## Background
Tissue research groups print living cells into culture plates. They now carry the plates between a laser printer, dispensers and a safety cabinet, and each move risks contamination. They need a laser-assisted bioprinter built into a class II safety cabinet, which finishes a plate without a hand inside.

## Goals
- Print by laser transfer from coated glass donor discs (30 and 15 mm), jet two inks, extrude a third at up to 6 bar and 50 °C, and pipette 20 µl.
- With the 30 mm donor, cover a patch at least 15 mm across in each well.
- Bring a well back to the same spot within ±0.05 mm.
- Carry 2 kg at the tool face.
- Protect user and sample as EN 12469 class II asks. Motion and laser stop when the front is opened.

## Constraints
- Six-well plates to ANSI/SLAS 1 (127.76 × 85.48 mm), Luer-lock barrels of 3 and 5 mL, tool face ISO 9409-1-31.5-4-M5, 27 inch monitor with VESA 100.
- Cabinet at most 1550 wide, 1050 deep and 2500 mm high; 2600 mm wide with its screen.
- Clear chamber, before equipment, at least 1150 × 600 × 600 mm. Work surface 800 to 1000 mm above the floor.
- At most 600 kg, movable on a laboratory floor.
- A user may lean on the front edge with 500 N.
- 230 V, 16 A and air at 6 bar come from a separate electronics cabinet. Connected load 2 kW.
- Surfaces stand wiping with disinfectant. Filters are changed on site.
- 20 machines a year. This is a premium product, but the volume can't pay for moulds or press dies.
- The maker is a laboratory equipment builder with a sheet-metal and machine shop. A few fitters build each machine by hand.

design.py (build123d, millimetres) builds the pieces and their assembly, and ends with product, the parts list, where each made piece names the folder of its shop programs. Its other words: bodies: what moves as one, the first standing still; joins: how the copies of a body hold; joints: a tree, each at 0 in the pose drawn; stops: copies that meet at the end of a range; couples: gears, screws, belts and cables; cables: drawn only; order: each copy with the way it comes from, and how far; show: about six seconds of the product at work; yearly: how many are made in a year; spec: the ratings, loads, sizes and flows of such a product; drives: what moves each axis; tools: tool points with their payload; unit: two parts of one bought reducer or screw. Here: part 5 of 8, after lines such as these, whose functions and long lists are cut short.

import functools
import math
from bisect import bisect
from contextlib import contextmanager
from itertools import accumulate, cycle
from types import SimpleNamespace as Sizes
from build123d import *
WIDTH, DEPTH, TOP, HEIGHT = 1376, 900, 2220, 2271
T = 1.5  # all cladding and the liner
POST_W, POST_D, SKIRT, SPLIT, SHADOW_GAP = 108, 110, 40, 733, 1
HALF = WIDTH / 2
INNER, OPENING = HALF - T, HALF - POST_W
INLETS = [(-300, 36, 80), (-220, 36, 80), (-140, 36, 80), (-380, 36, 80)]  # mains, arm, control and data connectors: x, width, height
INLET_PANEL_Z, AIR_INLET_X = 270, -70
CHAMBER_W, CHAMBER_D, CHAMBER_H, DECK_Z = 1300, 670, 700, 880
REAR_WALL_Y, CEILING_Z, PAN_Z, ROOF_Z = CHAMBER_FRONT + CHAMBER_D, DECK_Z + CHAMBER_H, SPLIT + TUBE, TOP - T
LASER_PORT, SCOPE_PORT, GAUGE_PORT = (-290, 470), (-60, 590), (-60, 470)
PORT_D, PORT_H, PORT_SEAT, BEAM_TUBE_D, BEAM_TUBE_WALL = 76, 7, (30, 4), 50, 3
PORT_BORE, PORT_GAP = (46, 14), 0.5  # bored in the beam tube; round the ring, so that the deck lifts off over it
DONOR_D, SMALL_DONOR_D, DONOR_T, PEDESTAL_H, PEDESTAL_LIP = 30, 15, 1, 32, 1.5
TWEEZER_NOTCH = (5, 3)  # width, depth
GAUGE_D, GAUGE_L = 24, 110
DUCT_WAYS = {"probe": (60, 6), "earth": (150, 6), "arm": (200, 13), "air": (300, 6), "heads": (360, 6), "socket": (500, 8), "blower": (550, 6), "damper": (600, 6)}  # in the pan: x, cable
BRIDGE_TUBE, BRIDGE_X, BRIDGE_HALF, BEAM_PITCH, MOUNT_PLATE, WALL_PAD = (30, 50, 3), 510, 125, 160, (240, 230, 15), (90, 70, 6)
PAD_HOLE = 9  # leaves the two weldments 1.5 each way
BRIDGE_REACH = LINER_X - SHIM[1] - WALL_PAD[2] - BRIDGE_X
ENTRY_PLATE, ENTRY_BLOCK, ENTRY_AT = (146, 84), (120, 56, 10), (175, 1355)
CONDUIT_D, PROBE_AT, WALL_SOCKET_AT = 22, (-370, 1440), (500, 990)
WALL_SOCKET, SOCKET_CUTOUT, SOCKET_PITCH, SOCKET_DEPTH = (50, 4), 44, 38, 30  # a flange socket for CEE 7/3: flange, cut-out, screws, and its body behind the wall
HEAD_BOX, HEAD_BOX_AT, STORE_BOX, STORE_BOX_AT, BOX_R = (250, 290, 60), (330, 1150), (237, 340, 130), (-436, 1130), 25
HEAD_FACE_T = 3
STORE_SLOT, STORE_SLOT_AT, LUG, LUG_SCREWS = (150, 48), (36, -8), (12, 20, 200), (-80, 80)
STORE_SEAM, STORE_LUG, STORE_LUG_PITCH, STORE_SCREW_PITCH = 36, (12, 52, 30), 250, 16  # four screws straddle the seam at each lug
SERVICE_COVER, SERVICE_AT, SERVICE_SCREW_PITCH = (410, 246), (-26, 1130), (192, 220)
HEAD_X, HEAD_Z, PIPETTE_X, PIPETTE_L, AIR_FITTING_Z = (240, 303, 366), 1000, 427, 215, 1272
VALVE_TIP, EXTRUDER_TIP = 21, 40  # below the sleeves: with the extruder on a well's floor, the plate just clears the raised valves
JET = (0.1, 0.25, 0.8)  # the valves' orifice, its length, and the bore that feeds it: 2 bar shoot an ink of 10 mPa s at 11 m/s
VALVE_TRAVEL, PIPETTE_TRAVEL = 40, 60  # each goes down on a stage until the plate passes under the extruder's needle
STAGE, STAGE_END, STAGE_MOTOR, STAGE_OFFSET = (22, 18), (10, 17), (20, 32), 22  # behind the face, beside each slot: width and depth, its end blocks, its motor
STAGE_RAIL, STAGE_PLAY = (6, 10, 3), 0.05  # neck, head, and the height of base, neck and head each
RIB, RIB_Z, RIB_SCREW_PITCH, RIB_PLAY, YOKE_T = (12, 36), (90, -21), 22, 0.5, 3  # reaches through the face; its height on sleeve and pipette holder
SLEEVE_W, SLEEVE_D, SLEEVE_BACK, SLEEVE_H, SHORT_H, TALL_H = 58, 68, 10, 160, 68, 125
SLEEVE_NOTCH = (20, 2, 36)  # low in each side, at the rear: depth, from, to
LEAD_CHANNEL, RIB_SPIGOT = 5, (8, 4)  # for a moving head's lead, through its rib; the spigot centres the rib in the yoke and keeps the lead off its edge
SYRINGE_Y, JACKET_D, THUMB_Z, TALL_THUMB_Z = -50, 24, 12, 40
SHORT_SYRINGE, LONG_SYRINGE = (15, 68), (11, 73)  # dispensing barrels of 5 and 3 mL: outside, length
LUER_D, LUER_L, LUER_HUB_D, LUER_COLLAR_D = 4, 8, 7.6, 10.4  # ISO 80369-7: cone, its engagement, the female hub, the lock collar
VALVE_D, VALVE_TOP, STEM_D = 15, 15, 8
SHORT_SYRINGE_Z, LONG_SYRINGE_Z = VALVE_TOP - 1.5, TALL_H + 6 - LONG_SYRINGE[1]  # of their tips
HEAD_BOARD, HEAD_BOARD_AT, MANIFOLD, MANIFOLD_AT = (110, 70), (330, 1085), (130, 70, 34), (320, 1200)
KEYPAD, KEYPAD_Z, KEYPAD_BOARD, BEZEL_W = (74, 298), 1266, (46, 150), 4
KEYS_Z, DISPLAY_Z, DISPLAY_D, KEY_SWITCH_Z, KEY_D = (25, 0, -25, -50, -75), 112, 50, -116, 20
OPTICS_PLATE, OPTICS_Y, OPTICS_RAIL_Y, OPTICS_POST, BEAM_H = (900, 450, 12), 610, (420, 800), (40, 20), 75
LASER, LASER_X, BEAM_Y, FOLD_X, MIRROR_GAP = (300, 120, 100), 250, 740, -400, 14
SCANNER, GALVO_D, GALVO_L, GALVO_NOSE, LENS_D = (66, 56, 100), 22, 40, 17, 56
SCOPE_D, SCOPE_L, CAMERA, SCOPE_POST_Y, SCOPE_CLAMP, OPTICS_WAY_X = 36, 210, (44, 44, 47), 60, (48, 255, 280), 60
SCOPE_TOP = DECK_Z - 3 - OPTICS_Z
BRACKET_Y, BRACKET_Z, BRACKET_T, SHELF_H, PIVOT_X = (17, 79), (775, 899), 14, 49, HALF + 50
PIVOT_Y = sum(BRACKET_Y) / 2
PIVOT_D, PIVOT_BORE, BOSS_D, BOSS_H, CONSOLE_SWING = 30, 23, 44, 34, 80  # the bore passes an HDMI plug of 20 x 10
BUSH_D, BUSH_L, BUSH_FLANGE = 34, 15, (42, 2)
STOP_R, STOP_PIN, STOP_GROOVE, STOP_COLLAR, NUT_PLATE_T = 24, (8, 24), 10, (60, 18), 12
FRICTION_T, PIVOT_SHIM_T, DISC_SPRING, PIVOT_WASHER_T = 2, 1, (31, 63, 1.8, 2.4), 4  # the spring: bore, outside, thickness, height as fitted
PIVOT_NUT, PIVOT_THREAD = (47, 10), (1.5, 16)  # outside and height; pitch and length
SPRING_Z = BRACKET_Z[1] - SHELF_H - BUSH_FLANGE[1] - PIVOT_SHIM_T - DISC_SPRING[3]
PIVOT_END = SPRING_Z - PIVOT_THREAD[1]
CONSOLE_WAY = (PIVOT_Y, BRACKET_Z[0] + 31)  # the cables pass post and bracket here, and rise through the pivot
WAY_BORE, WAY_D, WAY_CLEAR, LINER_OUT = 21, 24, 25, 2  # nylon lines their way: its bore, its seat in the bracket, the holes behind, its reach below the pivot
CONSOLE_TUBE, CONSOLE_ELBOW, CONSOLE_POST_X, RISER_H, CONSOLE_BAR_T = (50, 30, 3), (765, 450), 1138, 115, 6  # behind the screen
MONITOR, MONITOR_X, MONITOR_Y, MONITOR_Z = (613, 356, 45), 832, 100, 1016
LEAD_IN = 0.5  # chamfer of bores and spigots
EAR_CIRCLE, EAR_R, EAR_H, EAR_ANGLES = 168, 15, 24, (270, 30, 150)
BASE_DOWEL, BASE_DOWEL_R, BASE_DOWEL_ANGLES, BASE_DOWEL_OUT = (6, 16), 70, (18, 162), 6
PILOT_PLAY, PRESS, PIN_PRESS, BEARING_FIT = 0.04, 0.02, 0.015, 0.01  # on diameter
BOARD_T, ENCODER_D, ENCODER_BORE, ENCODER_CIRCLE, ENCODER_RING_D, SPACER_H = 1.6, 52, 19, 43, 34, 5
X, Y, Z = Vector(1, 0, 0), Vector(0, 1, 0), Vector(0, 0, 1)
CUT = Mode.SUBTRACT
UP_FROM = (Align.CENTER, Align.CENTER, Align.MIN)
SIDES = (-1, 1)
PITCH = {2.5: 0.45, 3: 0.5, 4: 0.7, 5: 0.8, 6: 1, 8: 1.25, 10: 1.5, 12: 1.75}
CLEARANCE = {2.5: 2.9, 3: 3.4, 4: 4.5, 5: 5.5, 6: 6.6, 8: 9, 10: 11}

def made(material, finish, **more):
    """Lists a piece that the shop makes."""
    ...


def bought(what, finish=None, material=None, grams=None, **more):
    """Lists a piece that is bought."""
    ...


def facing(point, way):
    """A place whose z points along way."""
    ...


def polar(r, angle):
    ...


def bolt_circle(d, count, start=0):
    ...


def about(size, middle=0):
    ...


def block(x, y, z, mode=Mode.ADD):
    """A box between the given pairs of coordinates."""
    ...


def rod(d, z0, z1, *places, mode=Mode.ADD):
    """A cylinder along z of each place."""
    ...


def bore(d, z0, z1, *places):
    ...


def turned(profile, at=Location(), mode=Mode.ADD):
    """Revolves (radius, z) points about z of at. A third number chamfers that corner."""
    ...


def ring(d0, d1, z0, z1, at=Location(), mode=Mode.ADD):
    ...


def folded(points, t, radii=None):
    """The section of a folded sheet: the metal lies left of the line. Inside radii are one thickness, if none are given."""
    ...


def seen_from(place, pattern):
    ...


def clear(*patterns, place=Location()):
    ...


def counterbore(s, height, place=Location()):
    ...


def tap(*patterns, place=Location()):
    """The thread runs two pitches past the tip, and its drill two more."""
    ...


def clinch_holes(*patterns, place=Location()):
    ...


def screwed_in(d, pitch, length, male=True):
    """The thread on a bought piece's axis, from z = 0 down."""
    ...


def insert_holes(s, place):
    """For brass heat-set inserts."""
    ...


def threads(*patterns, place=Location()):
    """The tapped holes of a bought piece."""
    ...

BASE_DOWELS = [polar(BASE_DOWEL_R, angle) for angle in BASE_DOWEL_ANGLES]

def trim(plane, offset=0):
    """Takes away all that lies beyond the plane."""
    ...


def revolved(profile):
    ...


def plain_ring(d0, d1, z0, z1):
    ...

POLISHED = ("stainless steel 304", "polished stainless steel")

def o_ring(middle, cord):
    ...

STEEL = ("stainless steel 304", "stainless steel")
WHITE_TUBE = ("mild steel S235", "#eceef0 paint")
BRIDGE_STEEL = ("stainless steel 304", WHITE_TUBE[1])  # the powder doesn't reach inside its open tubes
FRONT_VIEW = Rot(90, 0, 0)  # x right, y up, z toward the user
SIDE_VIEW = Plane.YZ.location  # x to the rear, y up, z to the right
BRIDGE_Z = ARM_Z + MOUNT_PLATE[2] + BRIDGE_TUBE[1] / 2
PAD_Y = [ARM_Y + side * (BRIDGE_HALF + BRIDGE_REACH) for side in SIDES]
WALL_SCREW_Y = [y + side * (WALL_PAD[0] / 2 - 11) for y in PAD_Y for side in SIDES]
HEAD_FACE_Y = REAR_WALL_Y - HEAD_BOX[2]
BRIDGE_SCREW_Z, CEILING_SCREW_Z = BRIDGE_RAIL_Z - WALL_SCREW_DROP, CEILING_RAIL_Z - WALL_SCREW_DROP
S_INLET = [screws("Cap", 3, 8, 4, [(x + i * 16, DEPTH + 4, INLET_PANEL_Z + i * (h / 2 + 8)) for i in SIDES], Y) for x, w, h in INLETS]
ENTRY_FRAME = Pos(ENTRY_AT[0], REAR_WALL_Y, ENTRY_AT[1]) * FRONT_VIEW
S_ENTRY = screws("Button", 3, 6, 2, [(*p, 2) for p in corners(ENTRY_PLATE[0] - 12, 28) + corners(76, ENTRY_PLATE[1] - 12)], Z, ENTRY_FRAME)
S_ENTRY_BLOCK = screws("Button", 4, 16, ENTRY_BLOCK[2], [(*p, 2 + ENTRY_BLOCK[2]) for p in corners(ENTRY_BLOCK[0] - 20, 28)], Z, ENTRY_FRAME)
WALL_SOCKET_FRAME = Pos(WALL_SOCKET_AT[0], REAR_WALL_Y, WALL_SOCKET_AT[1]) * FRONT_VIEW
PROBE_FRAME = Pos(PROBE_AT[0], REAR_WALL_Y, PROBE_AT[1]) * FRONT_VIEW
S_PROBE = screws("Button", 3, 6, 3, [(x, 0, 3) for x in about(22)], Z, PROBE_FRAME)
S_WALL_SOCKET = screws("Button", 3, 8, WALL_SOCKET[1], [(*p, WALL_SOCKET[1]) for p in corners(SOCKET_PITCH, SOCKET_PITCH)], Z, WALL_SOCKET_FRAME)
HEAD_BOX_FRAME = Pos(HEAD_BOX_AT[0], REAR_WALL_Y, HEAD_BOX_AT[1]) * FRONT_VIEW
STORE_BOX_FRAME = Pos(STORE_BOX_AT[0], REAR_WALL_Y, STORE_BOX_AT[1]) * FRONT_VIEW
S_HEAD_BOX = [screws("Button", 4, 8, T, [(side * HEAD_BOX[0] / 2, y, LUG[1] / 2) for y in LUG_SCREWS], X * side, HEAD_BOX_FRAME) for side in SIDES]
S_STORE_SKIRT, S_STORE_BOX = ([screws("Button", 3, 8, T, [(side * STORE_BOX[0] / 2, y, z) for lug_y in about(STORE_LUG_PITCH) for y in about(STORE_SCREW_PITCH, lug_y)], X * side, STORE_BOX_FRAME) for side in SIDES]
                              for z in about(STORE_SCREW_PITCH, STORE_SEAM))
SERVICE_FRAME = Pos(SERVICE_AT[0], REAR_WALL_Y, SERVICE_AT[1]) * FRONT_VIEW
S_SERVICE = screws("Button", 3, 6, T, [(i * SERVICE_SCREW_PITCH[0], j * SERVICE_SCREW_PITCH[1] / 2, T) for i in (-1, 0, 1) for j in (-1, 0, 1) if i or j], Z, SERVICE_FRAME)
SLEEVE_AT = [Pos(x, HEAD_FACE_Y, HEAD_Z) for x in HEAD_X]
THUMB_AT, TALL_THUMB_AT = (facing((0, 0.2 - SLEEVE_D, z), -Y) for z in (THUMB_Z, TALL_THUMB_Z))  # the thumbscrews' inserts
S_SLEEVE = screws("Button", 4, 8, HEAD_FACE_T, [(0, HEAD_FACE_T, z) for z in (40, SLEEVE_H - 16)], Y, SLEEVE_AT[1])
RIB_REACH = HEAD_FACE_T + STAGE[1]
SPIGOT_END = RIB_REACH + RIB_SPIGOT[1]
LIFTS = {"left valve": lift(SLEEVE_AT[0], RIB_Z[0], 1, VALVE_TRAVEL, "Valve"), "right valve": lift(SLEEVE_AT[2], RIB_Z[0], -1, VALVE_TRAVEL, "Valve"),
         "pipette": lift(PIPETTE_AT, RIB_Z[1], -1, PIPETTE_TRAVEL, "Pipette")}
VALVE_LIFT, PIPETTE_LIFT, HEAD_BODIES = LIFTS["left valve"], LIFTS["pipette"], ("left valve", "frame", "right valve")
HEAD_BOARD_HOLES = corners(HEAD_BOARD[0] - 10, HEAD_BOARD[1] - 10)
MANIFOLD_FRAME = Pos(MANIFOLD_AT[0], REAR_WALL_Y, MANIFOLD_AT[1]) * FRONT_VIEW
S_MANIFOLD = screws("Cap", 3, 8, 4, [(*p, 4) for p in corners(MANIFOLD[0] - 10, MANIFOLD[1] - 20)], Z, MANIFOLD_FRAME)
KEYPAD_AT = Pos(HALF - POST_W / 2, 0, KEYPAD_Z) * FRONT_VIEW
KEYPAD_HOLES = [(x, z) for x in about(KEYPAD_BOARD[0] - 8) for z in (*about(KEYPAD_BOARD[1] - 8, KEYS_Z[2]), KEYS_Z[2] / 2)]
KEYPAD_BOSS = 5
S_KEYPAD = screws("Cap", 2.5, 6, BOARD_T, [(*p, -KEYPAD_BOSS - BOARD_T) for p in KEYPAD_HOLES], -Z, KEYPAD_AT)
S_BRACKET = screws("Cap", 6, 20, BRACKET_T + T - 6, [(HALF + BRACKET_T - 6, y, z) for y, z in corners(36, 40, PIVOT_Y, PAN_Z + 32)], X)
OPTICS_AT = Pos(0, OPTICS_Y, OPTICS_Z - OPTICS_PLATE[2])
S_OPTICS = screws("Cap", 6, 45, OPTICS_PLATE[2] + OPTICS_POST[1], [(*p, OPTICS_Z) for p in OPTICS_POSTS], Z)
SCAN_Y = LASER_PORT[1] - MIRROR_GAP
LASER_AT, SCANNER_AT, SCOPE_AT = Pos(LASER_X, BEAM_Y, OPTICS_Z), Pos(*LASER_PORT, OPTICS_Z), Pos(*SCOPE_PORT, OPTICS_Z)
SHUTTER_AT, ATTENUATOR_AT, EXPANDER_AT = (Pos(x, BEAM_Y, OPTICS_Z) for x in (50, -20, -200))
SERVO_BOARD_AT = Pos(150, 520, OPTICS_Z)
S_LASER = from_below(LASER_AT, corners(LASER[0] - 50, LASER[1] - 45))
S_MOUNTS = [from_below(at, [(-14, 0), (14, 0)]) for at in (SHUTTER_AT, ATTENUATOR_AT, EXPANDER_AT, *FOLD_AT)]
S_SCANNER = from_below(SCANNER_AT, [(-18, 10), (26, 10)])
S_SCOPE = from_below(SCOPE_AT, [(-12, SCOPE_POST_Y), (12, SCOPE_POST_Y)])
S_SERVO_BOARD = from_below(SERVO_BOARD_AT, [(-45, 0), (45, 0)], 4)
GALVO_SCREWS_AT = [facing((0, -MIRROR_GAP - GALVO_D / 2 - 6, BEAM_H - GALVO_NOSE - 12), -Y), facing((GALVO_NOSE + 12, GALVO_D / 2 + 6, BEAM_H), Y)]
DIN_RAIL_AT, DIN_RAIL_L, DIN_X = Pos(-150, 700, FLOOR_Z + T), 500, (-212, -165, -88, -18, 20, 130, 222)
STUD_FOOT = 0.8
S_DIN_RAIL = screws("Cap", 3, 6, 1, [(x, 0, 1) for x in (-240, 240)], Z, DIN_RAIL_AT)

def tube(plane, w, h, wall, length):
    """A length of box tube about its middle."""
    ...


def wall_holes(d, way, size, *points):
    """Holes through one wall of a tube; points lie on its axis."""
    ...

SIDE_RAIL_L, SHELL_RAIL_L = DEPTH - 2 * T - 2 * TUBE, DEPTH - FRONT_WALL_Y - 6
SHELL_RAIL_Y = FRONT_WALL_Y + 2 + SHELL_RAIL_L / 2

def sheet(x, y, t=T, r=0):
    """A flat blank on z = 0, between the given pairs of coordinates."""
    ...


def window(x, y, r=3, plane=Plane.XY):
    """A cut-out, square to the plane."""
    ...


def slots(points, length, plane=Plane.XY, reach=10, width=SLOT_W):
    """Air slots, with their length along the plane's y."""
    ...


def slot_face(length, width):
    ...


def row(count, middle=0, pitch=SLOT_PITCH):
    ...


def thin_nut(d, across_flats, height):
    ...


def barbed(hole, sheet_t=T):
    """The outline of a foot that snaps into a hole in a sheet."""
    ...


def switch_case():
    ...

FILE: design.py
@bought("coded magnetic safety switch 24 V, two channels, 8 mm range", "yellow plastic", "PBT-GF30", 15)
def make_sash_switch():  # made only with the sash shut
    return switch_case()


@bought("reed position sensor 24 V 100 mA", "black plastic", "PBT-GF30", 12)
def make_sash_sensor():  # tells the PLC that the sash is at loading height, for the airflow alarm; it enables nothing
    return switch_case()


# ================================================================ Bridge of the arm
def mitre(at, angle):
    """Saws a tube along y off at y = at, turned by angle."""
    trim(Plane(Pos(0, at, 0) * Rot(0, 0, angle) * Rot(-math.copysign(90, at), 0, 0)))


BRACE_L = BRIDGE_REACH * math.sqrt(2)


@made(*BRIDGE_STEEL)
def make_bridge_beam():
    with BuildPart() as part:
        tube(Plane.YZ, *BRIDGE_TUBE, 2 * BRIDGE_X - BRIDGE_TUBE[0])
        wall_holes(10, -Z, BRIDGE_TUBE[1], *[(x, 0, 0) for side in SIDES for x in row(5, side * 320, 25)])
    return part.part


@made(*BRIDGE_STEEL)
def make_bridge_rail():
    with BuildPart() as part:
        tube(Plane.XZ, *BRIDGE_TUBE, 2 * BRIDGE_HALF + 40)
        for side in SIDES:
            mitre(side * BRIDGE_HALF, -side * 22.5)
    return part.part


@made(*BRIDGE_STEEL)
def make_bridge_brace():
    with BuildPart() as part:
        tube(Plane.XZ, *BRIDGE_TUBE, BRACE_L + 60)
        mitre(-BRACE_L / 2, 22.5)
        mitre(BRACE_L / 2, -45)
    return part.part


@made(*BRIDGE_STEEL)
def make_bridge_pad():
    with BuildPart() as part:
        sheet(about(WALL_PAD[0]), about(WALL_PAD[1], BRIDGE_Z - 8 - BRIDGE_SCREW_Z), WALL_PAD[2], 6)
        bore(PAD_HOLE, 0, WALL_PAD[2], *[(y - PAD_Y[0], 0) for y in WALL_SCREW_Y[:2]])
    return part.part


@made(*BRIDGE_STEEL)
def make_mounting_plate():
    with BuildPart() as part:
        sheet(about(MOUNT_PLATE[0]), about(MOUNT_PLATE[1]), MOUNT_PLATE[2], 12)
        bore(8, 0, MOUNT_PLATE[2], *[polar(EAR_CIRCLE / 2, angle) for angle in EAR_ANGLES])
        bore(BASE_DOWEL[0] - PIN_PRESS, 0, BASE_DOWEL[1] - BASE_DOWEL_OUT, *BASE_DOWELS)
    return part.part


# ================================================================ Deck ports
PORT_SPIGOT_D, PORT_SPIGOT_L = PORT_BORE[0] - 0.1, 12
DONOR_Z = DECK_Z + PORT_H + PEDESTAL_H
PORT_GROOVE = (PORT_BORE[0] / 2 - 1.6, -9, -6.2)  # for an O-ring 42 x 2


def port_ring(inside):
    r, (root, z0, z1) = PORT_SPIGOT_D / 2, PORT_GROOVE
    return revolved([(r, -PORT_SPIGOT_L, 1), (r, z0), (root, z0), (root, z1), (r, z1), (r, -T), (PORT_D / 2, -T), (PORT_D / 2, PORT_H, LEAD_IN), *inside])


@made("stainless steel 316", "polished stainless steel")
def make_port_ring():
    """Seats for a pedestal and, below it, the sealed window."""
    seat, floor, glass = PORT_SEAT[0] / 2, PORT_H - PORT_SEAT[1], 12.6
    return port_ring([(seat, PORT_H, LEAD_IN), (seat, floor), (glass, floor), (glass, 0), (glass - 1.6, 0), (glass - 1.6, -PORT_SPIGOT_L)])


def pedestal(donor):
    """Lifts out of the laser's port, and holds the donor up inside an upturned well."""
    spigot, foot, r, hole = PORT_SEAT[0] / 2 - 0.05, DONOR_D / 2 + PEDESTAL_LIP, donor / 2 + PEDESTAL_LIP, min(donor / 2 - 1.5, 11)
    low, seat = 0.5 - PORT_SEAT[1], PEDESTAL_H - DONOR_T
    step_in = [(foot, 2), (r, 2)] if r < foot else []
    with BuildPart() as part:
        turned([(hole, low), (spigot, low, LEAD_IN), (spigot, 0), (foot, 0), *step_in, (r, PEDESTAL_H, 0.3), (donor / 2 + 0.1, PEDESTAL_H), (donor / 2 + 0.1, seat), (hole, seat)])
        block(about(2 * foot), about(TWEEZER_NOTCH[0]), (PEDESTAL_H - TWEEZER_NOTCH[1], PEDESTAL_H), CUT)
    return part.part


@made("stainless steel 316", "polished stainless steel")
def make_donor_pedestal():  # for six wells
    return pedestal(DONOR_D)


@made("stainless steel 316", "polished stainless steel")
def make_small_donor_pedestal():  # for twelve wells; it waits in the dock
    return pedestal(SMALL_DONOR_D)


@made("stainless steel 316", "polished stainless steel")
def make_gauge_ring():
    return port_ring([(GAUGE_D / 2 + 0.03, PORT_H), (GAUGE_D / 2 + 0.03, -PORT_SPIGOT_L)])


@bought("ORING 42x2", "black rubber", "rubber FKM")
def make_port_seal():
    return o_ring((PORT_GROOVE[0] + PORT_BORE[0] / 2) / 2, 2)


@bought("coated fused silica window 25 x 3", "clear", "glass", 3)
def make_port_window():
    return revolved([(0, 0), (12.5, 0), (12.5, 3), (0, 3)])


@bought("gold-coated glass donor disc 30 mm", "gold", "glass", 2, prop=True)
def make_donor_disc():
    return revolved([(0, 0), (DONOR_D / 2, 0), (DONOR_D / 2, DONOR_T), (0, DONOR_T)])


@bought("confocal gap gauge 24 mm, 40 mm stand-off, 24 V", "chrome", "stainless steel 304", 180)
def make_gap_gauge():
    r = GAUGE_D / 2
    return revolved([(0, -GAUGE_L), (r, -GAUGE_L, 1), (r, 0, 0.3), (r - 1, 0), (r - 1, -4), (0, -4)])


# ================================================================ On the rear wall
ENTRY_WAYS = [(DUCT_WAYS["arm"][0] - ENTRY_AT[0], CONDUIT_D), (DUCT_WAYS["earth"][0] - ENTRY_AT[0], DUCT_WAYS["earth"][1])]


@made(*STEEL)
def make_entry_plate():
    with BuildPart() as part:
        sheet(about(ENTRY_PLATE[0]), about(ENTRY_PLATE[1]), 2, 6)
        window(about(ENTRY_BLOCK[0] - 38), about(ENTRY_BLOCK[1] - 20))
        clear(S_ENTRY, place=ENTRY_FRAME)
        clinch_holes(S_ENTRY_BLOCK, place=ENTRY_FRAME)
    return part.part


@bought("split cable entry frame with strain-relief grommets, IP65", "light grey plastic", "PA6", 70)
def make_entry_frame():
    with BuildPart() as part:
        sheet(about(ENTRY_BLOCK[0]), about(ENTRY_BLOCK[1]), ENTRY_BLOCK[2], 5)
        for x, d in ENTRY_WAYS:
            bore(d, 0, ENTRY_BLOCK[2], (x, 0))
        clear(S_ENTRY_BLOCK, place=ENTRY_FRAME * Pos(0, 0, 2))
    return part.part


@bought("flange socket CEE 7/3 with flap, 230 V 16 A, IP54, 50 x 50", "white plastic", "PC V0", 55)
def make_wall_socket():
    (flange, t), r = WALL_SOCKET, SOCKET_CUTOUT / 2
    with BuildPart() as part:
        sheet(about(flange), about(flange), t, 4)
        turned([(0, -SOCKET_DEPTH), (r - 0.5, -SOCKET_DEPTH, 2), (r - 0.5, t), (r + 1.5, t), (r + 1.5, 18, 2), (0, 18)])
        block(about(28), (14, 34), (t, 19))  # the flap's hinge
        clear(S_WALL_SOCKET, place=WALL_SOCKET_FRAME)
    return part.part


@bought("hot-wire airflow probe 24 V, 12 mm, with flange", "stainless steel", "stainless steel 304", 40)
def make_airflow_probe():
    with BuildPart() as part:
        turned([(0, -12), (6, -12, 0.5), (6, 0), (15, 0), (15, 3, 0.5), (6, 3), (6, 130, 1), (0, 130)])
        clear(S_PROBE, place=PROBE_FRAME)
    return part.part


@made(*POLISHED)
def make_service_cover():
    with BuildPart() as part:
        sheet(about(SERVICE_COVER[0]), about(SERVICE_COVER[1]), r=5)
        clear(S_SERVICE, place=SERVICE_FRAME)
    return part.part


def box_band(box, patterns, frame, z0, z1):
    """The sides of a box, from z0 to z1 off the wall."""
    w, h = box[0] / 2, box[1] / 2
    with BuildPart() as part:
        extrude(Pos(0, 0, z0) * folded([(0.1, -h), (w, -h), (w, h), (-w, h), (-w, -h), (-0.1, -h)], T, [BOX_R] * 4), z1 - z0, dir=Z)
        clear(*patterns, place=frame)
    return part.part

@made(*POLISHED)
def make_head_box_band():
    return box_band(HEAD_BOX, S_HEAD_BOX, HEAD_BOX_FRAME, 0, HEAD_BOX[2] - HEAD_FACE_T)


@made(*POLISHED)
def make_store_box_band():
    return box_band(STORE_BOX, S_STORE_BOX, STORE_BOX_FRAME, STORE_SEAM + SHADOW_GAP / 2, STORE_BOX[2] - T)


@made(*POLISHED)
def make_store_box_skirt():
    return box_band(STORE_BOX, S_STORE_SKIRT, STORE_BOX_FRAME, 0, STORE_SEAM - SHADOW_GAP / 2)


HEAD_FACE_AT, STORE_FACE_AT = HEAD_BOX_FRAME * Pos(0, 0, HEAD_BOX[2] - HEAD_FACE_T), STORE_BOX_FRAME * Pos(0, 0, STORE_BOX[2] - T)
AIR_FITTING_AT = [facing((x, HEAD_FACE_Y, AIR_FITTING_Z), -Y) for x in HEAD_X]
HEAD_LEAD_Z, JACKET_CORE_D, JACKET_Z, HEATER_Y = 21, 21, 5, 7.5
JACKET_TOP, SIGHT_HOLES, HEAT_BREAK_TOP = TALL_H - 12, (82, 92, 102), 52
HEATER_WAY = facing((HEAD_X[1], HEAD_FACE_Y + HEAD_FACE_T, HEAD_Z + HEAD_LEAD_Z), Y)


@made(*POLISHED)
def make_head_box_face():
    with BuildPart() as part:
        sheet(about(HEAD_BOX[0]), about(HEAD_BOX[1]), HEAD_FACE_T, BOX_R + T)
        clear(S_SLEEVE, place=HEAD_FACE_AT)
        bore(8, -5, 5, *[HEAD_FACE_AT.inverse() * at for at in AIR_FITTING_AT])
        bore(12, -5, 5, HEAD_FACE_AT.inverse() * HEATER_WAY)
        for head in LIFTS.values():  # a slot behind each moving head, and threads for its stage
            x, y, _ = (HEAD_FACE_AT.inverse() * head.rib).position
            window(about(RIB[0] + 2, x), (y - RIB[1] / 2 - head.travel - 1, y + RIB[1] / 2 + 1), 2)
            bore(head.stage_screws.d, -25, 0, *seen_from(HEAD_FACE_AT, head.stage_screws))
    return part.part


def stage(head):
    """Its base lies on y = 0, and z = 0 is the middle of the raised carriage."""
    (w, _), (end, deep), (motor, long), (neck, top, t) = STAGE, STAGE_END, STAGE_MOTOR, STAGE_RAIL
    low, high = -RIB[1] / 2 - head.travel, RIB[1] / 2
    with BuildPart() as part:
        for k, width in enumerate((w, neck, top)):
            block(about(width), (k * t, k * t + t), (low, high))
        for z in ((low - end, low), (high, high + end)):
            block(about(w), (0, deep), z)
        block(about(motor), (0, motor), (high + end, high + end + long))
        clear(head.stage_screws, place=head.stage)
    return part.part


def carriage():
    neck, top, t = STAGE_RAIL
    with BuildPart() as part:
        block(about(STAGE[0]), (t + 1, STAGE[1]), about(RIB[1]))
        block(about(neck + 2), (t, 3 * t), about(RIB[1]), CUT)
        block(about(top + STAGE_PLAY), about(t + STAGE_PLAY, 2.5 * t), about(RIB[1]), CUT)
        tap(VALVE_LIFT.yoke_screws, place=VALVE_LIFT.stage)
    return part.part


VALVE_STAGE, PIPETTE_STAGE = (f"miniature linear stage, {travel} mm travel, with self-locking lead screw, servo motor 24 V 5 W and bus driver, 10 N" for travel in (VALVE_TRAVEL, PIPETTE_TRAVEL))
CARRIAGE_THREADS = threads(VALVE_LIFT.yoke_screws, place=VALVE_LIFT.stage)


@bought(VALVE_STAGE, "black paint", "aluminium 6061-T6", 130)
def make_valve_stage():
    return stage(VALVE_LIFT)


@bought(VALVE_STAGE, "aluminium", "aluminium 6061-T6", 25, threads=CARRIAGE_THREADS)
def make_valve_carriage():
    return carriage()


@bought(PIPETTE_STAGE, "black paint", "aluminium 6061-T6", 140)
def make_pipette_stage():
    return stage(PIPETTE_LIFT)


@bought(PIPETTE_STAGE, "aluminium", "aluminium 6061-T6", 25, threads=CARRIAGE_THREADS)
def make_pipette_carriage():
    return carriage()


@made(*STEEL)
def make_stage_yoke():
    with BuildPart() as part:
        sheet((-RIB[0] / 2 - 2, STAGE_OFFSET + STAGE[0] / 2), about(RIB[1]), YOKE_T, 3)
        bore(RIB_SPIGOT[0] + RIB_PLAY, 0, YOKE_T)
        clear(VALVE_LIFT.yoke_screws, VALVE_LIFT.rib_screws, place=VALVE_LIFT.yoke)
    return part.part


def sliding_back(head):
    """The back of a moving head stands off the face, and a rib reaches through to the yoke."""
    z = (head.at.inverse() * head.rib).position.Z
    block(about(SLEEVE_W), (-RIB_PLAY, 0), (-SLEEVE_H, SLEEVE_H), CUT)
    with BuildSketch(Plane.XZ.offset(RIB_PLAY)) as rib:
        with Locations((0, z)):
            RectangleRounded(*RIB, 2)
    extrude(rib.sketch, -RIB_REACH - RIB_PLAY)
    turned([(0, RIB_REACH), (RIB_SPIGOT[0] / 2, RIB_REACH), (RIB_SPIGOT[0] / 2, SPIGOT_END, LEAD_IN), (0, SPIGOT_END)], facing((0, 0, z), Y))
    insert_holes(head.rib_screws, head.at)


@made(*POLISHED)
def make_store_box_face():
    with BuildPart() as part:
        sheet(about(STORE_BOX[0]), about(STORE_BOX[1]), r=BOX_R + T)
        window(about(STORE_SLOT[0], STORE_SLOT_AT[0]), about(STORE_SLOT[1], STORE_SLOT_AT[1]))
    return part.part


@made("PA12", "black plastic")
def make_cartridge_dock():
    w, h = STORE_SLOT
    with BuildPart() as part:
        block(about(w + 8), about(h + 16), (-3, 0))
        block(about(w + 5), about(h + 5), (-100, 0))
        block(about(w), about(h), (-97.5, 0), CUT)
    return part.part


@bought("microfluidic cell-ink cartridge", "dark grey plastic", "PS", 60, prop=True)
def make_ink_cartridge():
    with BuildPart() as part:
        Box(75, 12, 50, align=(Align.CENTER, Align.MIN, Align.CENTER))
    return part.part


@bought("push-in bulkhead fitting for 4 mm tube, snap-in for an 8 mm hole in 3 mm sheet", "black plastic", "PA6", 4)
def make_air_fitting():
    return revolved([(2, -12), (3.7, -12, 0.5), *barbed(8, HEAD_FACE_T), (5.5, 0), (5.5, 14, 1), (2, 14)])


@bought("valve block with three proportional pressure regulators, 24 V 6 W, 0 to 6 bar, venting with the power off", "dark grey paint", "aluminium 6061-T6", 520)
def make_valve_block():
    w, h, d = MANIFOLD
    with BuildPart() as part:
        sheet(about(w), about(h), 4, 3)
        for x in row(3, 0, 34):
            block(about(30, x), about(h), (4, d))
        clear(S_MANIFOLD, place=MANIFOLD_FRAME)
    return part.part


@made("FR4", "green")
def make_head_board():
    with BuildPart() as part:
        sheet(about(HEAD_BOARD[0]), about(HEAD_BOARD[1]), BOARD_T, 2)
        bore(3.2, 0, BOARD_T, *HEAD_BOARD_HOLES)
    return part.part


def sleeve(height, socket, thumb):
    """Its back lies on y = 0; the syringe stands near the front, behind a sight slot."""
    r = SLEEVE_W / 2
    with BuildSketch(Plane.XZ) as back:
        Rectangle(SLEEVE_W, SLEEVE_H, align=(Align.CENTER, Align.MIN))
        fillet(back.vertices().group_by(Axis.Y)[-1], 22)
    extrude(back.sketch, SLEEVE_BACK)
    with BuildSketch() as plan:
        Rectangle(SLEEVE_W, SLEEVE_D - r, align=(Align.CENTER, Align.MAX))
        with Locations((0, r - SLEEVE_D)):
            Circle(r)
    extrude(plan.sketch, height)
    block(about(SLEEVE_W - 10), (-32, -SLEEVE_BACK), (-1, height - 4), CUT)  # room for leads and air
    bore(socket + 0.3, 3, height, (0, SYRINGE_Y))
    bore(9, 0, 3, (0, SYRINGE_Y))
    slots([(0, height - 30)], 36, Plane.XZ.offset(SLEEVE_D - 5), 8, 7)
    bore(5, -SLEEVE_D - SYRINGE_Y, 1, thumb)
    block(about(SLEEVE_W), (-SLEEVE_BACK - SLEEVE_NOTCH[0], -SLEEVE_BACK), SLEEVE_NOTCH[1:], CUT)


@made("PA12", "white plastic")
def make_valve_sleeve():
    with BuildPart() as part:
        sleeve(SHORT_H, VALVE_D, THUMB_AT)
        sliding_back(VALVE_LIFT)
        bore(LEAD_CHANNEL, 0, RIB_Z[0] + LEAD_CHANNEL, (0, -SLEEVE_BACK / 2))  # the valve's leads come in by the rib and run down the back
        bore(LEAD_CHANNEL - 1, -SLEEVE_BACK / 2, SPIGOT_END, facing((0, 0, RIB_Z[0]), Y))
        bore(LEAD_CHANNEL - 1, SLEEVE_BACK / 2, -SYRINGE_Y, facing((0, 0, HEAD_LEAD_Z), -Y))
    return part.part


@made("PA12", "#2a35b0 plastic")
def make_extruder_sleeve():
    with BuildPart() as part:
        sleeve(TALL_H, JACKET_D, TALL_THUMB_AT)
        slots([(z, 22) for z in row(7, 82, 9)], 16, Plane((0, 0, 0), x_dir=Z, z_dir=X), SLEEVE_W, 4)  # vents
        bore(6, -1, -SYRINGE_Y, facing((0, 0, HEAD_LEAD_Z), -Y))
        insert_holes(S_SLEEVE, SLEEVE_AT[1])
    return part.part


@made("aluminium 6061-T6", "aluminium")
def make_heater_jacket():  # guides the stem below and warms the barrel above
    r, hole, guide, floor = JACKET_CORE_D / 2, LONG_SYRINGE[0] / 2 + 0.25, (STEM_D + PILOT_PLAY) / 2, LONG_SYRINGE_Z - 2
    with BuildPart() as part:
        turned([(guide, JACKET_Z), (r, JACKET_Z, LEAD_IN), (r, JACKET_TOP, LEAD_IN), (hole, JACKET_TOP), (hole, floor), (guide, floor)])
        bore(4, JACKET_Z, JACKET_Z + 18, (0, HEATER_Y))
        bore(3, 0, 5, facing((0, HEATER_Y, HEAD_LEAD_Z), Y))
        bore(CLEARANCE[4], 0, r + 1, *[facing((0, 0, z), -Y) for z in (TALL_THUMB_Z, *SIGHT_HOLES)])
    return part.part


@made("phenolic laminate", "brown plastic")
def make_heat_break():  # holds the jacket clear of its sleeve, and backs it against the thumbscrew
    r, seat, hole = JACKET_D / 2, JACKET_CORE_D / 2 + 0.05, 3
    with BuildPart() as part:
        turned([(hole, 3), (r, 3, 0.3), (r, HEAT_BREAK_TOP), (seat, HEAT_BREAK_TOP, 0.3), (seat, JACKET_Z), (hole, JACKET_Z)])
        bore(CLEARANCE[4], 0, r + 1, facing((0, 0, TALL_THUMB_Z), -Y), facing((0, 0, HEAD_LEAD_Z), Y))
    return part.part


@bought("cartridge heater 4 x 17, 24 V 10 W, with thermistor and thermal fuse, four leads", "stainless steel", "stainless steel 304", 2)
def make_heater():
    return revolved([(0, 0), (1.98, 0), (1.98, 17), (0, 17)])


def syringe(d, length):
    """z = 0 is the tip of its Luer cone."""
    r, cone, collar = d / 2, LUER_D / 2, LUER_COLLAR_D / 2
    with BuildPart() as part:
        turned([(1, 0), (cone, 0), (cone, LUER_L + 1), (4, LUER_L + 1), (4, 2), (collar, 2), (collar, LUER_L + 2), (r, LUER_L + 4), (r, length), (r - 1, length), (r - 1, LUER_L + 5), (1, LUER_L + 3)])
        with BuildSketch(Plane.XY.offset(length - 2)):
            SlotOverall(30, 16)
            Circle(r - 1, mode=CUT)
        extrude(amount=2)
    return part.part


@bought("dispensing syringe barrel 5 mL, Luer lock, with piston", "clear", "PP", 4)
def make_short_syringe():
    return syringe(*SHORT_SYRINGE)


@bought("dispensing syringe barrel 3 mL, Luer lock, with piston", "clear", "PP", 3)
def make_long_syringe():
    return syringe(*LONG_SYRINGE)


def air_adapter(d):
    with BuildPart() as part:
        with BuildSketch(Plane.XZ):
            Polygon((-18, 0), (18, 0), (18, 7), (4, 12), (-4, 12), (-18, 7), align=None)
        extrude(amount=8, both=True)
        turned([(1, -8), (d / 2 - 1, -8, 0.5), (d / 2 - 1, 1), (2.5, 1), (2.5, 24), (1, 24)])
        for side in SIDES:  # a quarter turn hooks it under the barrel's flange
            block((side * 15.2, side * 18), about(16), (-4.2, 0))
            block((side * 11, side * 18), about(16), (-4.2, -2.1))
        bore(2, -8, 24)
    return part.part


@bought("air adapter for a 5 mL syringe, twist-lock, for 4 mm tube", "dark grey plastic", "acetal (POM)", 6)
def make_syringe_adapter():
    return air_adapter(SHORT_SYRINGE[0])


@bought("air adapter for a 3 mL syringe, twist-lock, for 4 mm tube", "dark grey plastic", "acetal (POM)", 5)
def make_slim_syringe_adapter():
    return air_adapter(LONG_SYRINGE[0])


def luer_body(d, low, tip):
    """A body that stands at low, with a male Luer cone below it and a female one for the barrel's tip above."""
    cone, hub = LUER_D / 2, LUER_HUB_D / 2
    return revolved([(0.5, -5), (cone, -5), (cone, low), (d / 2, low), (d / 2, tip + 1.5), (hub, tip + 1.5), (hub, tip + LUER_L), (cone, tip + LUER_L), (cone, tip), (0.5, tip)])


@bought("solenoid micro-valve 24 V 2 W, Luer inlet and outlet", "stainless steel", "stainless steel 316", 14)
def make_micro_valve():
    return luer_body(VALVE_D, 3, SHORT_SYRINGE_Z)


@bought("rigid Luer-lock extension 8 x 70, bore 1", "stainless steel", "stainless steel 316", 22)
def make_extruder_stem():  # the thumbscrew clamps it in the jacket; barrel and needle lock on to it
    return luer_body(STEM_D, JACKET_Z, LONG_SYRINGE_Z)


def needle(tip, *way):
    """way: its bore, from the hub to the tip."""
    return revolved([(0.6, -tip), (0.6, -9), (3, -6), (3, -1), (LUER_D / 2, -1), (LUER_D / 2, -5), *way])


@bought("jet needle for micro-valves, Luer: 0.8 mm bore, with a sapphire orifice 0.10 x 0.25 mm in its tip", "stainless steel", "stainless steel 316", 1)
def make_valve_needle():
    orifice, long, feed = JET
    return needle(VALVE_TIP, (feed / 2, -5), (feed / 2, long - VALVE_TIP), (orifice / 2, long - VALVE_TIP), (orifice / 2, -VALVE_TIP))


@bought("dispensing needle 0.25 mm, Luer", "white plastic", "PP", 0.8)
def make_extruder_needle():
    return needle(EXTRUDER_TIP, (0.15, -5), (0.15, -EXTRUDER_TIP))


def thumbscrew(length):
    with BuildPart() as part:
        turned([(0, -length), (2, -length, 0.4), (2, 0), (6, 0), (6, 4), (0, 4)])
        bore(0.9, 0, 4, *bolt_circle(12.2, 24))
    return part.part


@bought("knurled thumbscrew M4 x 12", "stainless steel", "stainless steel 303", 5, threads=screwed_in(4, PITCH[4], 12))
def make_thumbscrew():
    return thumbscrew(12)


@bought("knurled thumbscrew M4 x 16", "stainless steel", "stainless steel 303", 5, threads=screwed_in(4, PITCH[4], 16))
def make_long_thumbscrew():
    return thumbscrew(16)


PIPETTE_Y = -30


@made("PA12", "white plastic")
def make_pipette_holder():
    with BuildPart() as part:
        with BuildSketch(Plane.YZ):
            Polygon((0, -42), (0, 0), (-44, 0), (-48, 12), (-56, 12), (-54, -4), (-44, -13), (-20, -13), (-12, -24), (-10, -42), align=None)
        extrude(amount=21, both=True)
        block(about(23), (-60, PIPETTE_Y + 12), (-50, 20), CUT)
        sliding_back(PIPETTE_LIFT)
        bore(LEAD_CHANNEL, PIPETTE_Y, SPIGOT_END, facing((0, 0, RIB_Z[1]), Y))
    return part.part


@bought("motorised pipette 20 uL, 24 V 3 W, with tip", "white plastic", "PP", 95)
def make_pipette():
    with BuildPart() as part:
        turned([(0, -PIPETTE_L), (1.2, -PIPETTE_L), (2, -186), (3.2, -186), (3.2, -163), (4.5, -163), (5, -134), (5.5, -134), (5.5, -112), (7.5, -112), (7.5, -97), (10.5, -97, 2), (10.5, -82), (9, -82),
                (9, -81), (11, -81), (11, 34), (17, 39), (17, 43, 1), (4, 43), (4, 47), (12, 52), (12, 60, 2), (0, 60)])
        block(about(34), about(16), (0, 6))  # rests on the holder's horns
        block(about(8), (0, 22), (18, 33))  # finger hook
        block(about(6), (-14, 0), (12, 36))  # the tip ejector: its slide, its button, and its arm down to the collar
        block(about(12), (-26, -9), (33, 36))
        with BuildSketch(Plane.YZ):
            Polygon((-12, -82), (-12, -98), (-6.5, -134), (-4, -134), (-4, -82), align=None)
        extrude(amount=2.5, both=True)
    return part.part


# ================================================================ Keypad
KEYPAD_T = 3


@made("PA12", "black plastic")
def make_keypad():
    w, h = (size - 2 * BEZEL_W for size in KEYPAD)
    with BuildPart() as part:
        extrude(slot_face(h - 0.4, w - 0.4), KEYPAD_T)
        bore(KEY_D - 3.2, 0, KEYPAD_T, *[(0, z) for z in KEYS_Z])
        bore(3, 0, KEYPAD_T, *[(KEY_D, z) for z in KEYS_Z])
        bore(DISPLAY_D + 0.3, 0, KEYPAD_T, (0, DISPLAY_Z))
        bore(16, 0, KEYPAD_T, (0, KEY_SWITCH_Z))
        rod(7.5, -KEYPAD_BOSS, 0, *KEYPAD_HOLES)
        insert_holes(S_KEYPAD, KEYPAD_AT)
    return part.part


@made(*POLISHED)
def make_keypad_bezel():
    with BuildPart() as part:
        extrude(slot_face(*KEYPAD[::-1]), KEYPAD_T)
        extrude(slot_face(KEYPAD[1] - 2 * BEZEL_W, KEYPAD[0] - 2 * BEZEL_W), KEYPAD_T, mode=CUT)
    return part.part


@made("FR4", "green")
def make_keypad_board():
    with BuildPart() as part:
        sheet(about(KEYPAD_BOARD[0]), about(KEYPAD_BOARD[1], KEYS_Z[2]), BOARD_T, 2)
        bore(2.7, 0, BOARD_T, *KEYPAD_HOLES)
    return part.part


@bought("tactile push button 6 x 6 with 16 mm cap, 24 V 50 mA", "dark grey plastic", "PA6", 1)
def make_key():
    with BuildPart() as part:
        block(about(6), about(6), (0, 3.5))
        turned([(0, 3.5), (1.7, 3.5), (1.7, KEYPAD_BOSS), (KEY_D / 2 - 2, KEYPAD_BOSS), (KEY_D / 2 - 2, KEYPAD_BOSS + KEYPAD_T + 0.8, 0.5), (0, KEYPAD_BOSS + KEYPAD_T + 0.8)])
    return part.part


@bought("round OLED display 50 mm, 5 V", "#3b2f9a plastic", "glass", 22)
def make_display():
    r = DISPLAY_D / 2
    return revolved([(0, -3), (r + 2, -3), (r + 2, 0), (r, 0), (r, KEYPAD_T), (0, KEYPAD_T)])


@bought("key switch 16 mm, 24 V 1 A, snap-in", "chrome", "PA6", 15)
def make_key_switch():
    return revolved([(0, -23), (7.7, -23, 1), *barbed(16, KEYPAD_T), (10, 0), (10, 4, 1), (0, 4)])


# ================================================================ Optics and electrics in the base, all
BLACK = ("aluminium 6061-T6", "black anodised aluminium")
MOUNT_THREADS = threads(S_MOUNTS[0], place=SHUTTER_AT)


@made(*BLACK)
def make_optics_plate():
    w, d, t = OPTICS_PLATE
    with BuildPart() as part:
        sheet(about(w), about(d), t, 12)
        clear(S_OPTICS, S_LASER, *S_MOUNTS, S_SCANNER, S_SCOPE, S_SERVO_BOARD, place=OPTICS_AT)
        bore(16, 0, t, (LASER_PORT[0], SCAN_Y - OPTICS_Y))
        bore(40, 0, t, (OPTICS_WAY_X, 0))
    return part.part


@made("aluminium 6061-T6", "aluminium")
def make_optics_post():
    r, h, hole = OPTICS_POST[0] / 2, OPTICS_POST[1], CLEARANCE[6] / 2
    return revolved([(hole, 0), (r, 0, LEAD_IN), (r, h, LEAD_IN), (hole, h)])


@bought("pulsed near-infrared laser 1064 nm, 10 kHz, 24 V 90 W", "black paint", "aluminium 6061-T6", 5500, threads=threads(S_LASER, place=LASER_AT))
def make_laser():
    with BuildPart() as part:
        Box(*LASER, align=UP_FROM)
        for y in row(7, 0, 16):  # cooling fins
            block(about(LASER[0] - 40), about(8, y), (LASER[2] - 12, LASER[2]), CUT)
        ring(8, 30, 0, 14, facing((-LASER[0] / 2, 0, BEAM_H), -X))
        tap(S_LASER, place=LASER_AT)
    return part.part


def optic_mount(d, length, aperture, shift=0):
    """A foot and a post under a cell on the beam."""
    with BuildPart() as part:
        sheet(about(44), about(30), 16, 4)
        block(about(12, shift), about(20), (16, BEAM_H - 12))
        turned([(aperture / 2, -length / 2), (d / 2, -length / 2, 1), (d / 2, length / 2, 1), (aperture / 2, length / 2)], facing((shift, 0, BEAM_H), X))
        tap(S_MOUNTS[0], place=SHUTTER_AT)
    return part.part


@bought("laser safety shutter 24 V 4 W, spring-closed, on its mount", "black paint", "aluminium 6061-T6", 260, threads=MOUNT_THREADS)
def make_shutter():
    return optic_mount(56, 24, 8)


@bought("motorised laser attenuator 24 V 2 W on its mount", "black paint", "aluminium 6061-T6", 300, threads=MOUNT_THREADS)
def make_attenuator():
    return optic_mount(48, 44, 8)


@bought("beam expander 4x with focus ring, on its mount", "black paint", "aluminium 6061-T6", 340, threads=MOUNT_THREADS)
def make_beam_expander():
    return optic_mount(36, 110, 12)


@bought("laser mirror 25 mm in a kinematic mount", "black paint", "aluminium 6061-T6", 220, threads=MOUNT_THREADS)
def make_fold_mirror():
    return optic_mount(44, 14, 0, -7)


SCANNER_X, SCANNER_Y = (-26, SCANNER[0] - 26), (-32, SCANNER[1] - 32)


@made(*BLACK)
def make_scanner_mount():
    h = SCANNER[2]
    with BuildPart() as part:
        block(SCANNER_X, SCANNER_Y, (0, h))
        with BuildSketch(Plane.XZ.offset(-SCANNER_Y[1])):  # room of the mirrors
            with Locations((0, BEAM_H)):
                RectangleRounded(2 * GALVO_NOSE, 2 * GALVO_NOSE, 6.5)
        extrude(amount=SCANNER[1] - 6, mode=CUT)
        bore(GALVO_D + PILOT_PLAY, 0, BEAM_H - GALVO_NOSE + 7, (0, -MIRROR_GAP))
        bore(GALVO_D + PILOT_PLAY, GALVO_NOSE - 7, SCANNER_X[1], facing((0, 0, BEAM_H), X))
        bore(12, GALVO_NOSE - 7, -SCANNER_X[0], facing((0, -MIRROR_GAP, BEAM_H), -X))
        bore(25, BEAM_H + 10, h)
        bore(4, -7, 8, *GALVO_SCREWS_AT)
        tap(S_SCANNER, place=SCANNER_AT)
    return part.part


GALVO = "galvanometer servo motor 24 V with position sensor and 10 mm mirror"


@bought(GALVO, "stainless steel", "steel C45", 70)
def make_galvanometer():
    r, low = GALVO_D / 2, -GALVO_NOSE - GALVO_L
    return revolved([(0, low), (r, low, 1), (r, -GALVO_NOSE, 0.5), (1.53, -GALVO_NOSE), (1.53, -GALVO_NOSE - 4), (3.1, -GALVO_NOSE - 4), (3.1, low + 6), (0, low + 6)])


@bought(GALVO, "chrome", "glass", 6)
def make_scan_mirror():
    with BuildPart() as part:
        turned([(0, -GALVO_NOSE - GALVO_L + 6.1), (3, -GALVO_NOSE - GALVO_L + 6.1), (3, -GALVO_NOSE - 4.1), (1.5, -GALVO_NOSE - 4.1), (1.5, -8), (0, -8)])
        block(about(15), about(1.6), (-9, 7))
    return part.part


@bought("F-theta lens 254 mm, 1064 nm, 25 mm spigot", "black paint", "aluminium 6061-T6", 290)
def make_scan_lens():
    r = LENS_D / 2
    return revolved([(0, -6), (12.47, -6, 0.5), (12.47, 0), (r - 6, 0), (r, 12), (r, 48, 1), (r - 4, 48), (r - 4, 44), (0, 46)])


@bought("inverted tube microscope 4x, 65 mm working distance, with CCD camera 24 V", "black paint", "aluminium 6061-T6", 700)
def make_microscope():
    top, low, r = SCOPE_TOP, SCOPE_TOP - SCOPE_L, SCOPE_D / 2
    with BuildPart() as part:
        turned([(0, low), (r, low), (r, top - 70, LEAD_IN), (14, top - 70), (14, top - 18), (9, top - 13), (9, top, 1), (0, top)])
        block(about(CAMERA[0]), about(CAMERA[1]), (low, low + CAMERA[2]))
    return part.part


SCOPE_SCREW_AT = facing((SCOPE_CLAMP[0] / 2, 0, sum(SCOPE_CLAMP[1:]) / 2), X)


@bought("microscope stand with a 36 mm ring", "black paint", "aluminium 6061-T6", 1300,
        threads=[*threads(S_SCOPE, place=SCOPE_AT), {"male": False, "d": 4, "pitch": PITCH[4], "from": tuple(SCOPE_SCREW_AT.position), "to": tuple((SCOPE_SCREW_AT * Pos(0, 0, -6)).position)}])
def make_microscope_stand():  # the microscope drops out of the ring and leaves by the side of the bay
    w, z0, z1 = SCOPE_CLAMP
    with BuildPart() as part:
        block(about(w), about(30, SCOPE_POST_Y), (0, z1))
        block(about(w), (-w / 2, SCOPE_POST_Y), (z0, z1))
        bore(SCOPE_D + PILOT_PLAY, z0, z1)
        bore(4, -8, 0, SCOPE_SCREW_AT)
        tap(S_SCOPE, place=SCOPE_AT)
    return part.part


@bought("two-axis galvanometer servo driver, +-24 V 3 A, on its heat sink", "green", "aluminium 6061-T6", 380, threads=threads(S_SERVO_BOARD, place=SERVO_BOARD_AT))
def make_scanner_driver():
    with BuildPart() as part:
        Box(110, 80, 14, align=UP_FROM)
        for x in (-26, 26):
            block(about(44, x), about(64), (14, 30))
        tap(S_SERVO_BOARD, place=SERVO_BOARD_AT)
    return part.part


@bought("DIN rail 35 x 7.5, EN 60715", "zinc steel", "galvanised steel DX51D", 170)
def make_din_rail():
    with BuildPart() as part:
        block(about(DIN_RAIL_L), about(27), (0, 7.5))
        block(about(DIN_RAIL_L), about(35), (6.5, 7.5))
        block(about(DIN_RAIL_L), about(25), (1, 7.5), CUT)
        clear(S_DIN_RAIL, place=DIN_RAIL_AT)
    return part.part


@bought("earth ring terminal M4 with toothed washer, 2.5 mm2", "tin", "copper", 1)
def make_earth_terminal():
    with BuildPart() as part:
        ring(4.3, 8, 0, 1)
        block((3, 14), about(4), (0, 1))
        block((8, 14), about(4), (0, 4))
    return part.part


@bought("STUD M4x10", "stainless steel", "stainless steel 420")
def make_earth_stud():
    return revolved([(0, 0), (2, 0), (2, 10, 0.45), (0, 10)])


@bought("flanged weld stud M4 x 8", "stainless steel", "stainless steel 304", 1, threads=[{"male": True, "d": 4, "pitch": PITCH[4], "from": (0, 0, 1), "to": (0, 0, 8)}])
def make_weld_stud():
    return revolved([(0, -STUD_FOOT), (3.5, -STUD_FOOT), (3.5, 0), (2, 0), (2, 8, 0.45), (0, 8)])


@bought("ISO4032 M4", "stainless steel", "stainless steel 304")
def make_earth_nut():
    return thin_nut(4, 7, 3.2)


def rail_unit(w, d, h):
    """A housing that clips on the 35 mm DIN rail."""
    with BuildPart() as part:
        block(about(w), about(d), (4.5, h))
        block(about(w), about(35), (6.5, 7.5), CUT)
        block(about(w), about(33.8), (0, 6.5), CUT)
    return part.part


@bought("DIN rail power supply 230 V to 24 V 20 A 480 W", "aluminium", "aluminium 5052-H32", 1500)
def make_power_supply():
    return rail_unit(85.5, 125, 133)


@bought("DIN rail power supply 230 V to 24 V 5 A 120 W", "aluminium", "aluminium 5052-H32", 600)
def make_scanner_supply():
    return rail_unit(40, 125, 118)


@bought("DIN rail two-pole circuit breaker 230 V 10 A with 30 mA residual-current trip", "light grey plastic", "PC V0", 220)
def make_breaker():
    return rail_unit(36, 85, 74)


@bought("DIN rail one-module circuit breaker 230 V 6 A with 10 mA residual-current trip", "light grey plastic", "PC V0", 130)
def make_socket_breaker():
    return rail_unit(18, 85, 74)


@bought("DIN rail mains filter 230 V 10 A", "light grey plastic", "PC V0", 260)
def make_mains_filter():
    return rail_unit(45, 90, 74)


@bought("DIN rail safety relay 24 V, two channels, 6 A", "yellow plastic", "PC V0", 210)
def make_safety_relay():
    return rail_unit(22.5, 100, 118)


@bought("DIN rail terminal block, 30 ways in three tiers, with earth terminals and a fuse for each 24 V branch, 24 A", "grey plastic", "PA6 V0", 520)
def make_terminal_block():
    return rail_unit(156, 56, 46)


def panel_connector():
    x, w, h = INLETS[0]
    with BuildPart() as part:
        sheet(about(w + 8), about(h + 26), 4, 4)
        block(about(w - 2), about(h - 4), (-24, 14))
        block(about(w - 8), about(h - 10), (4, 14), CUT)
        clear(S_INLET[0], place=Pos(x, DEPTH, INLET_PANEL_Z) * FRONT_VIEW * Rot(0, 180, 0))
    return part.part


@bought("heavy-duty keyed panel connector 400 V 16 A", "light grey paint", "aluminium A380", 180)
def make_panel_connector():
    return panel_connector()


@bought("heavy-duty keyed panel connector with HDMI and USB feed-through modules", "light grey paint", "aluminium A380", 160)
def make_data_connector():
    return panel_connector()


@bought("push-in bulkhead fitting for 6 mm tube, M12, 10 bar", "nickel", "brass C360", 16, threads=screwed_in(12, PITCH[12], 16))
def make_air_inlet():
    return revolved([(3, -16), (6, -16, 0.5), (6, 0), (8, 0), (8, 10, 1), (3, 10)])


# ================================================================ Console
BRACKET_AT = Pos(PIVOT_X, PIVOT_Y, BRACKET_Z[1])
PIVOT_AT = BRACKET_AT * Pos(0, 0, FRICTION_T)
SPRING_AT = Pos(PIVOT_X, PIVOT_Y, SPRING_Z)
STOP_PINS = [(0, side * STOP_R) for side in SIDES]
INNER_ARM_Z = BRACKET_Z[1] + FRICTION_T + BOSS_H + CONSOLE_TUBE[1] / 2
OUTER_ARM_Z = INNER_ARM_Z + CONSOLE_TUBE[1] + RISER_H
CONSOLE_POST_XY = (CONSOLE_POST_X, MONITOR_Y + MONITOR[2] + CONSOLE_BAR_T + BOSS_D / 2)
CONSOLE_LINKS = [((PIVOT_X, PIVOT_Y), CONSOLE_ELBOW), (CONSOLE_ELBOW, CONSOLE_POST_XY)]
CONSOLE_ARM_L = [round(math.dist(*ends)) + CONSOLE_TUBE[0] for ends in CONSOLE_LINKS]
RISER_WAY = 25
NUT_PLATE_AT = Pos(INNER - NUT_PLATE_T, 0, 0) * SIDE_VIEW

@made("aluminium 6061-T6", "#eceef0 paint")
def make_console_bracket():
    r, wall = (BRACKET_Y[1] - BRACKET_Y[0]) / 2, HALF - PIVOT_X
    with BuildPart() as part:
        block((wall, wall + BRACKET_T), about(2 * r), (BRACKET_Z[0] - BRACKET_Z[1], 0))
        with BuildSketch():
            Rectangle(-wall, 2 * r, align=(Align.MAX, Align.CENTER))
            Circle(r)
        extrude(amount=-SHELF_H)
        bore(BUSH_D, -SHELF_H, 0)
        with BuildSketch():  # the stop pins run in these grooves
            for end in (90, 270):
                SlotArc(Edge.make_circle(STOP_R, start_angle=end - CONSOLE_SWING, end_angle=end), STOP_PIN[0] + 0.2)
        extrude(amount=-STOP_GROOVE, mode=CUT)
        bore(WAY_D, 0, BRACKET_T, BRACKET_AT.inverse() * facing((HALF, *CONSOLE_WAY), X))
        clear(S_BRACKET, place=BRACKET_AT)
        counterbore(S_BRACKET, 6, place=BRACKET_AT)
    return part.part


@made(*STEEL)
def make_bracket_nut_plate():  # leads the console's weight past the post into two rails
    with BuildPart() as part:
        sheet((BRACKET_Y[0], SHELL_RAIL_Y - SHELL_RAIL_L / 2), (PAN_Z, BRACKET_Z[1]), NUT_PLATE_T, 3)
        bore(6, 0, NUT_PLATE_T, *[(at.position.Y, at.position.Z) for at in S_BRACKET.at])
        bore(WAY_CLEAR, 0, NUT_PLATE_T, CONSOLE_WAY)
    return part.part


@bought("plain bush 30 x 34 x 15, steel-backed bronze with PTFE lining", "brass", "phosphor bronze", 23)
def make_upper_pivot_bush():
    return revolved([(PIVOT_D / 2, -BUSH_L), (BUSH_D / 2, -BUSH_L, 0.3), (BUSH_D / 2, 0), (PIVOT_D / 2, 0, 0.3)])


@bought("flanged plain bush 30 x 34 x 15, steel-backed bronze with PTFE lining", "brass", "phosphor bronze", 33)
def make_pivot_bush():
    return revolved([(PIVOT_D / 2, -BUSH_L), (BUSH_D / 2, -BUSH_L, 0.3), (BUSH_D / 2, 0), (BUSH_FLANGE[0] / 2, 0), (BUSH_FLANGE[0] / 2, BUSH_FLANGE[1]), (PIVOT_D / 2, BUSH_FLANGE[1], 1)])


PIVOT_THREAD_Z = [z - PIVOT_AT.position.Z for z in (PIVOT_END, SPRING_Z)]


@made("structural steel S355", WHITE_TUBE[1], threads=[{"male": True, "d": PIVOT_D, "pitch": PIVOT_THREAD[0], "from": (0, 0, PIVOT_THREAD_Z[0]), "to": (0, 0, PIVOT_THREAD_Z[1])}])
def make_console_pivot():
    """The nut on its M30 x 1.5 thread sets the disc spring's height."""
    r, hole, end, (collar, h) = PIVOT_D / 2 - 0.03, PIVOT_BORE / 2, PIVOT_THREAD_Z[0], STOP_COLLAR
    with BuildPart() as part:
        turned([(hole, end), (r, end, 1), (r, 0, 1), (collar / 2, 0, LEAD_IN), (collar / 2, h, LEAD_IN), (BOSS_D / 2, h), (BOSS_D / 2, BOSS_H), (hole, BOSS_H)])
        bore(STOP_PIN[0] + PILOT_PLAY, 0, STOP_PIN[1] - STOP_GROOVE - FRICTION_T + 2, *STOP_PINS)
    return part.part


@bought("self-locking slotted shaft nut M30 x 1.5", "zinc steel", "steel C45", 70, threads=screwed_in(PIVOT_D, PIVOT_THREAD[0], PIVOT_NUT[1], male=False))
def make_pivot_nut():
    d, h = PIVOT_NUT
    with BuildPart() as part:
        turned([(PIVOT_D / 2, -h), (d / 2, -h, 2), (d / 2, 0, LEAD_IN), (PIVOT_D / 2, 0)])
        with PolarLocations(d / 2, 4):  # for the hook spanner
            Box(4, 5, 2 * h, mode=CUT)
    return part.part


@bought("hardened dowel pin 8 x 24, ISO 8734", "steel", "bearing steel 100Cr6", 9)
def make_stop_pin():
    return pin(*STOP_PIN)


@made("phenolic laminate", "brown plastic")
def make_friction_disc():  # the stop pins turn it on the bracket; with the bushes it holds 44 N m, or 56 N at the stop button
    with BuildPart() as part:
        ring(BUSH_D + 1, STOP_COLLAR[0], 0, FRICTION_T)
        bore(STOP_PIN[0] + 0.1, 0, FRICTION_T, *STOP_PINS)
    return part.part


@bought("disc spring DIN 2093 C 63, 63 x 31 x 1.8, 4.15 high when free, 4240 N at 2.4", "blackened steel", "spring steel", 33)
def make_disc_spring():
    hole, outside, t, h = DISC_SPRING
    return revolved([(hole / 2, h - t), (outside / 2 - 1, 0), (outside / 2, 0), (outside / 2, t), (hole / 2 + 2, h), (hole / 2, h)])


@bought("shim ring 30 x 42 x 1", "stainless steel", "stainless steel 304", 5)
def make_pivot_shim():  # between the spring and the bush
    return plain_ring(PIVOT_D + 0.1, BUSH_FLANGE[0], 0, PIVOT_SHIM_T)


@made(*STEEL)
def make_pivot_washer():
    return plain_ring(PIVOT_D + 0.4, DISC_SPRING[1] + 1, -PIVOT_WASHER_T, 0)
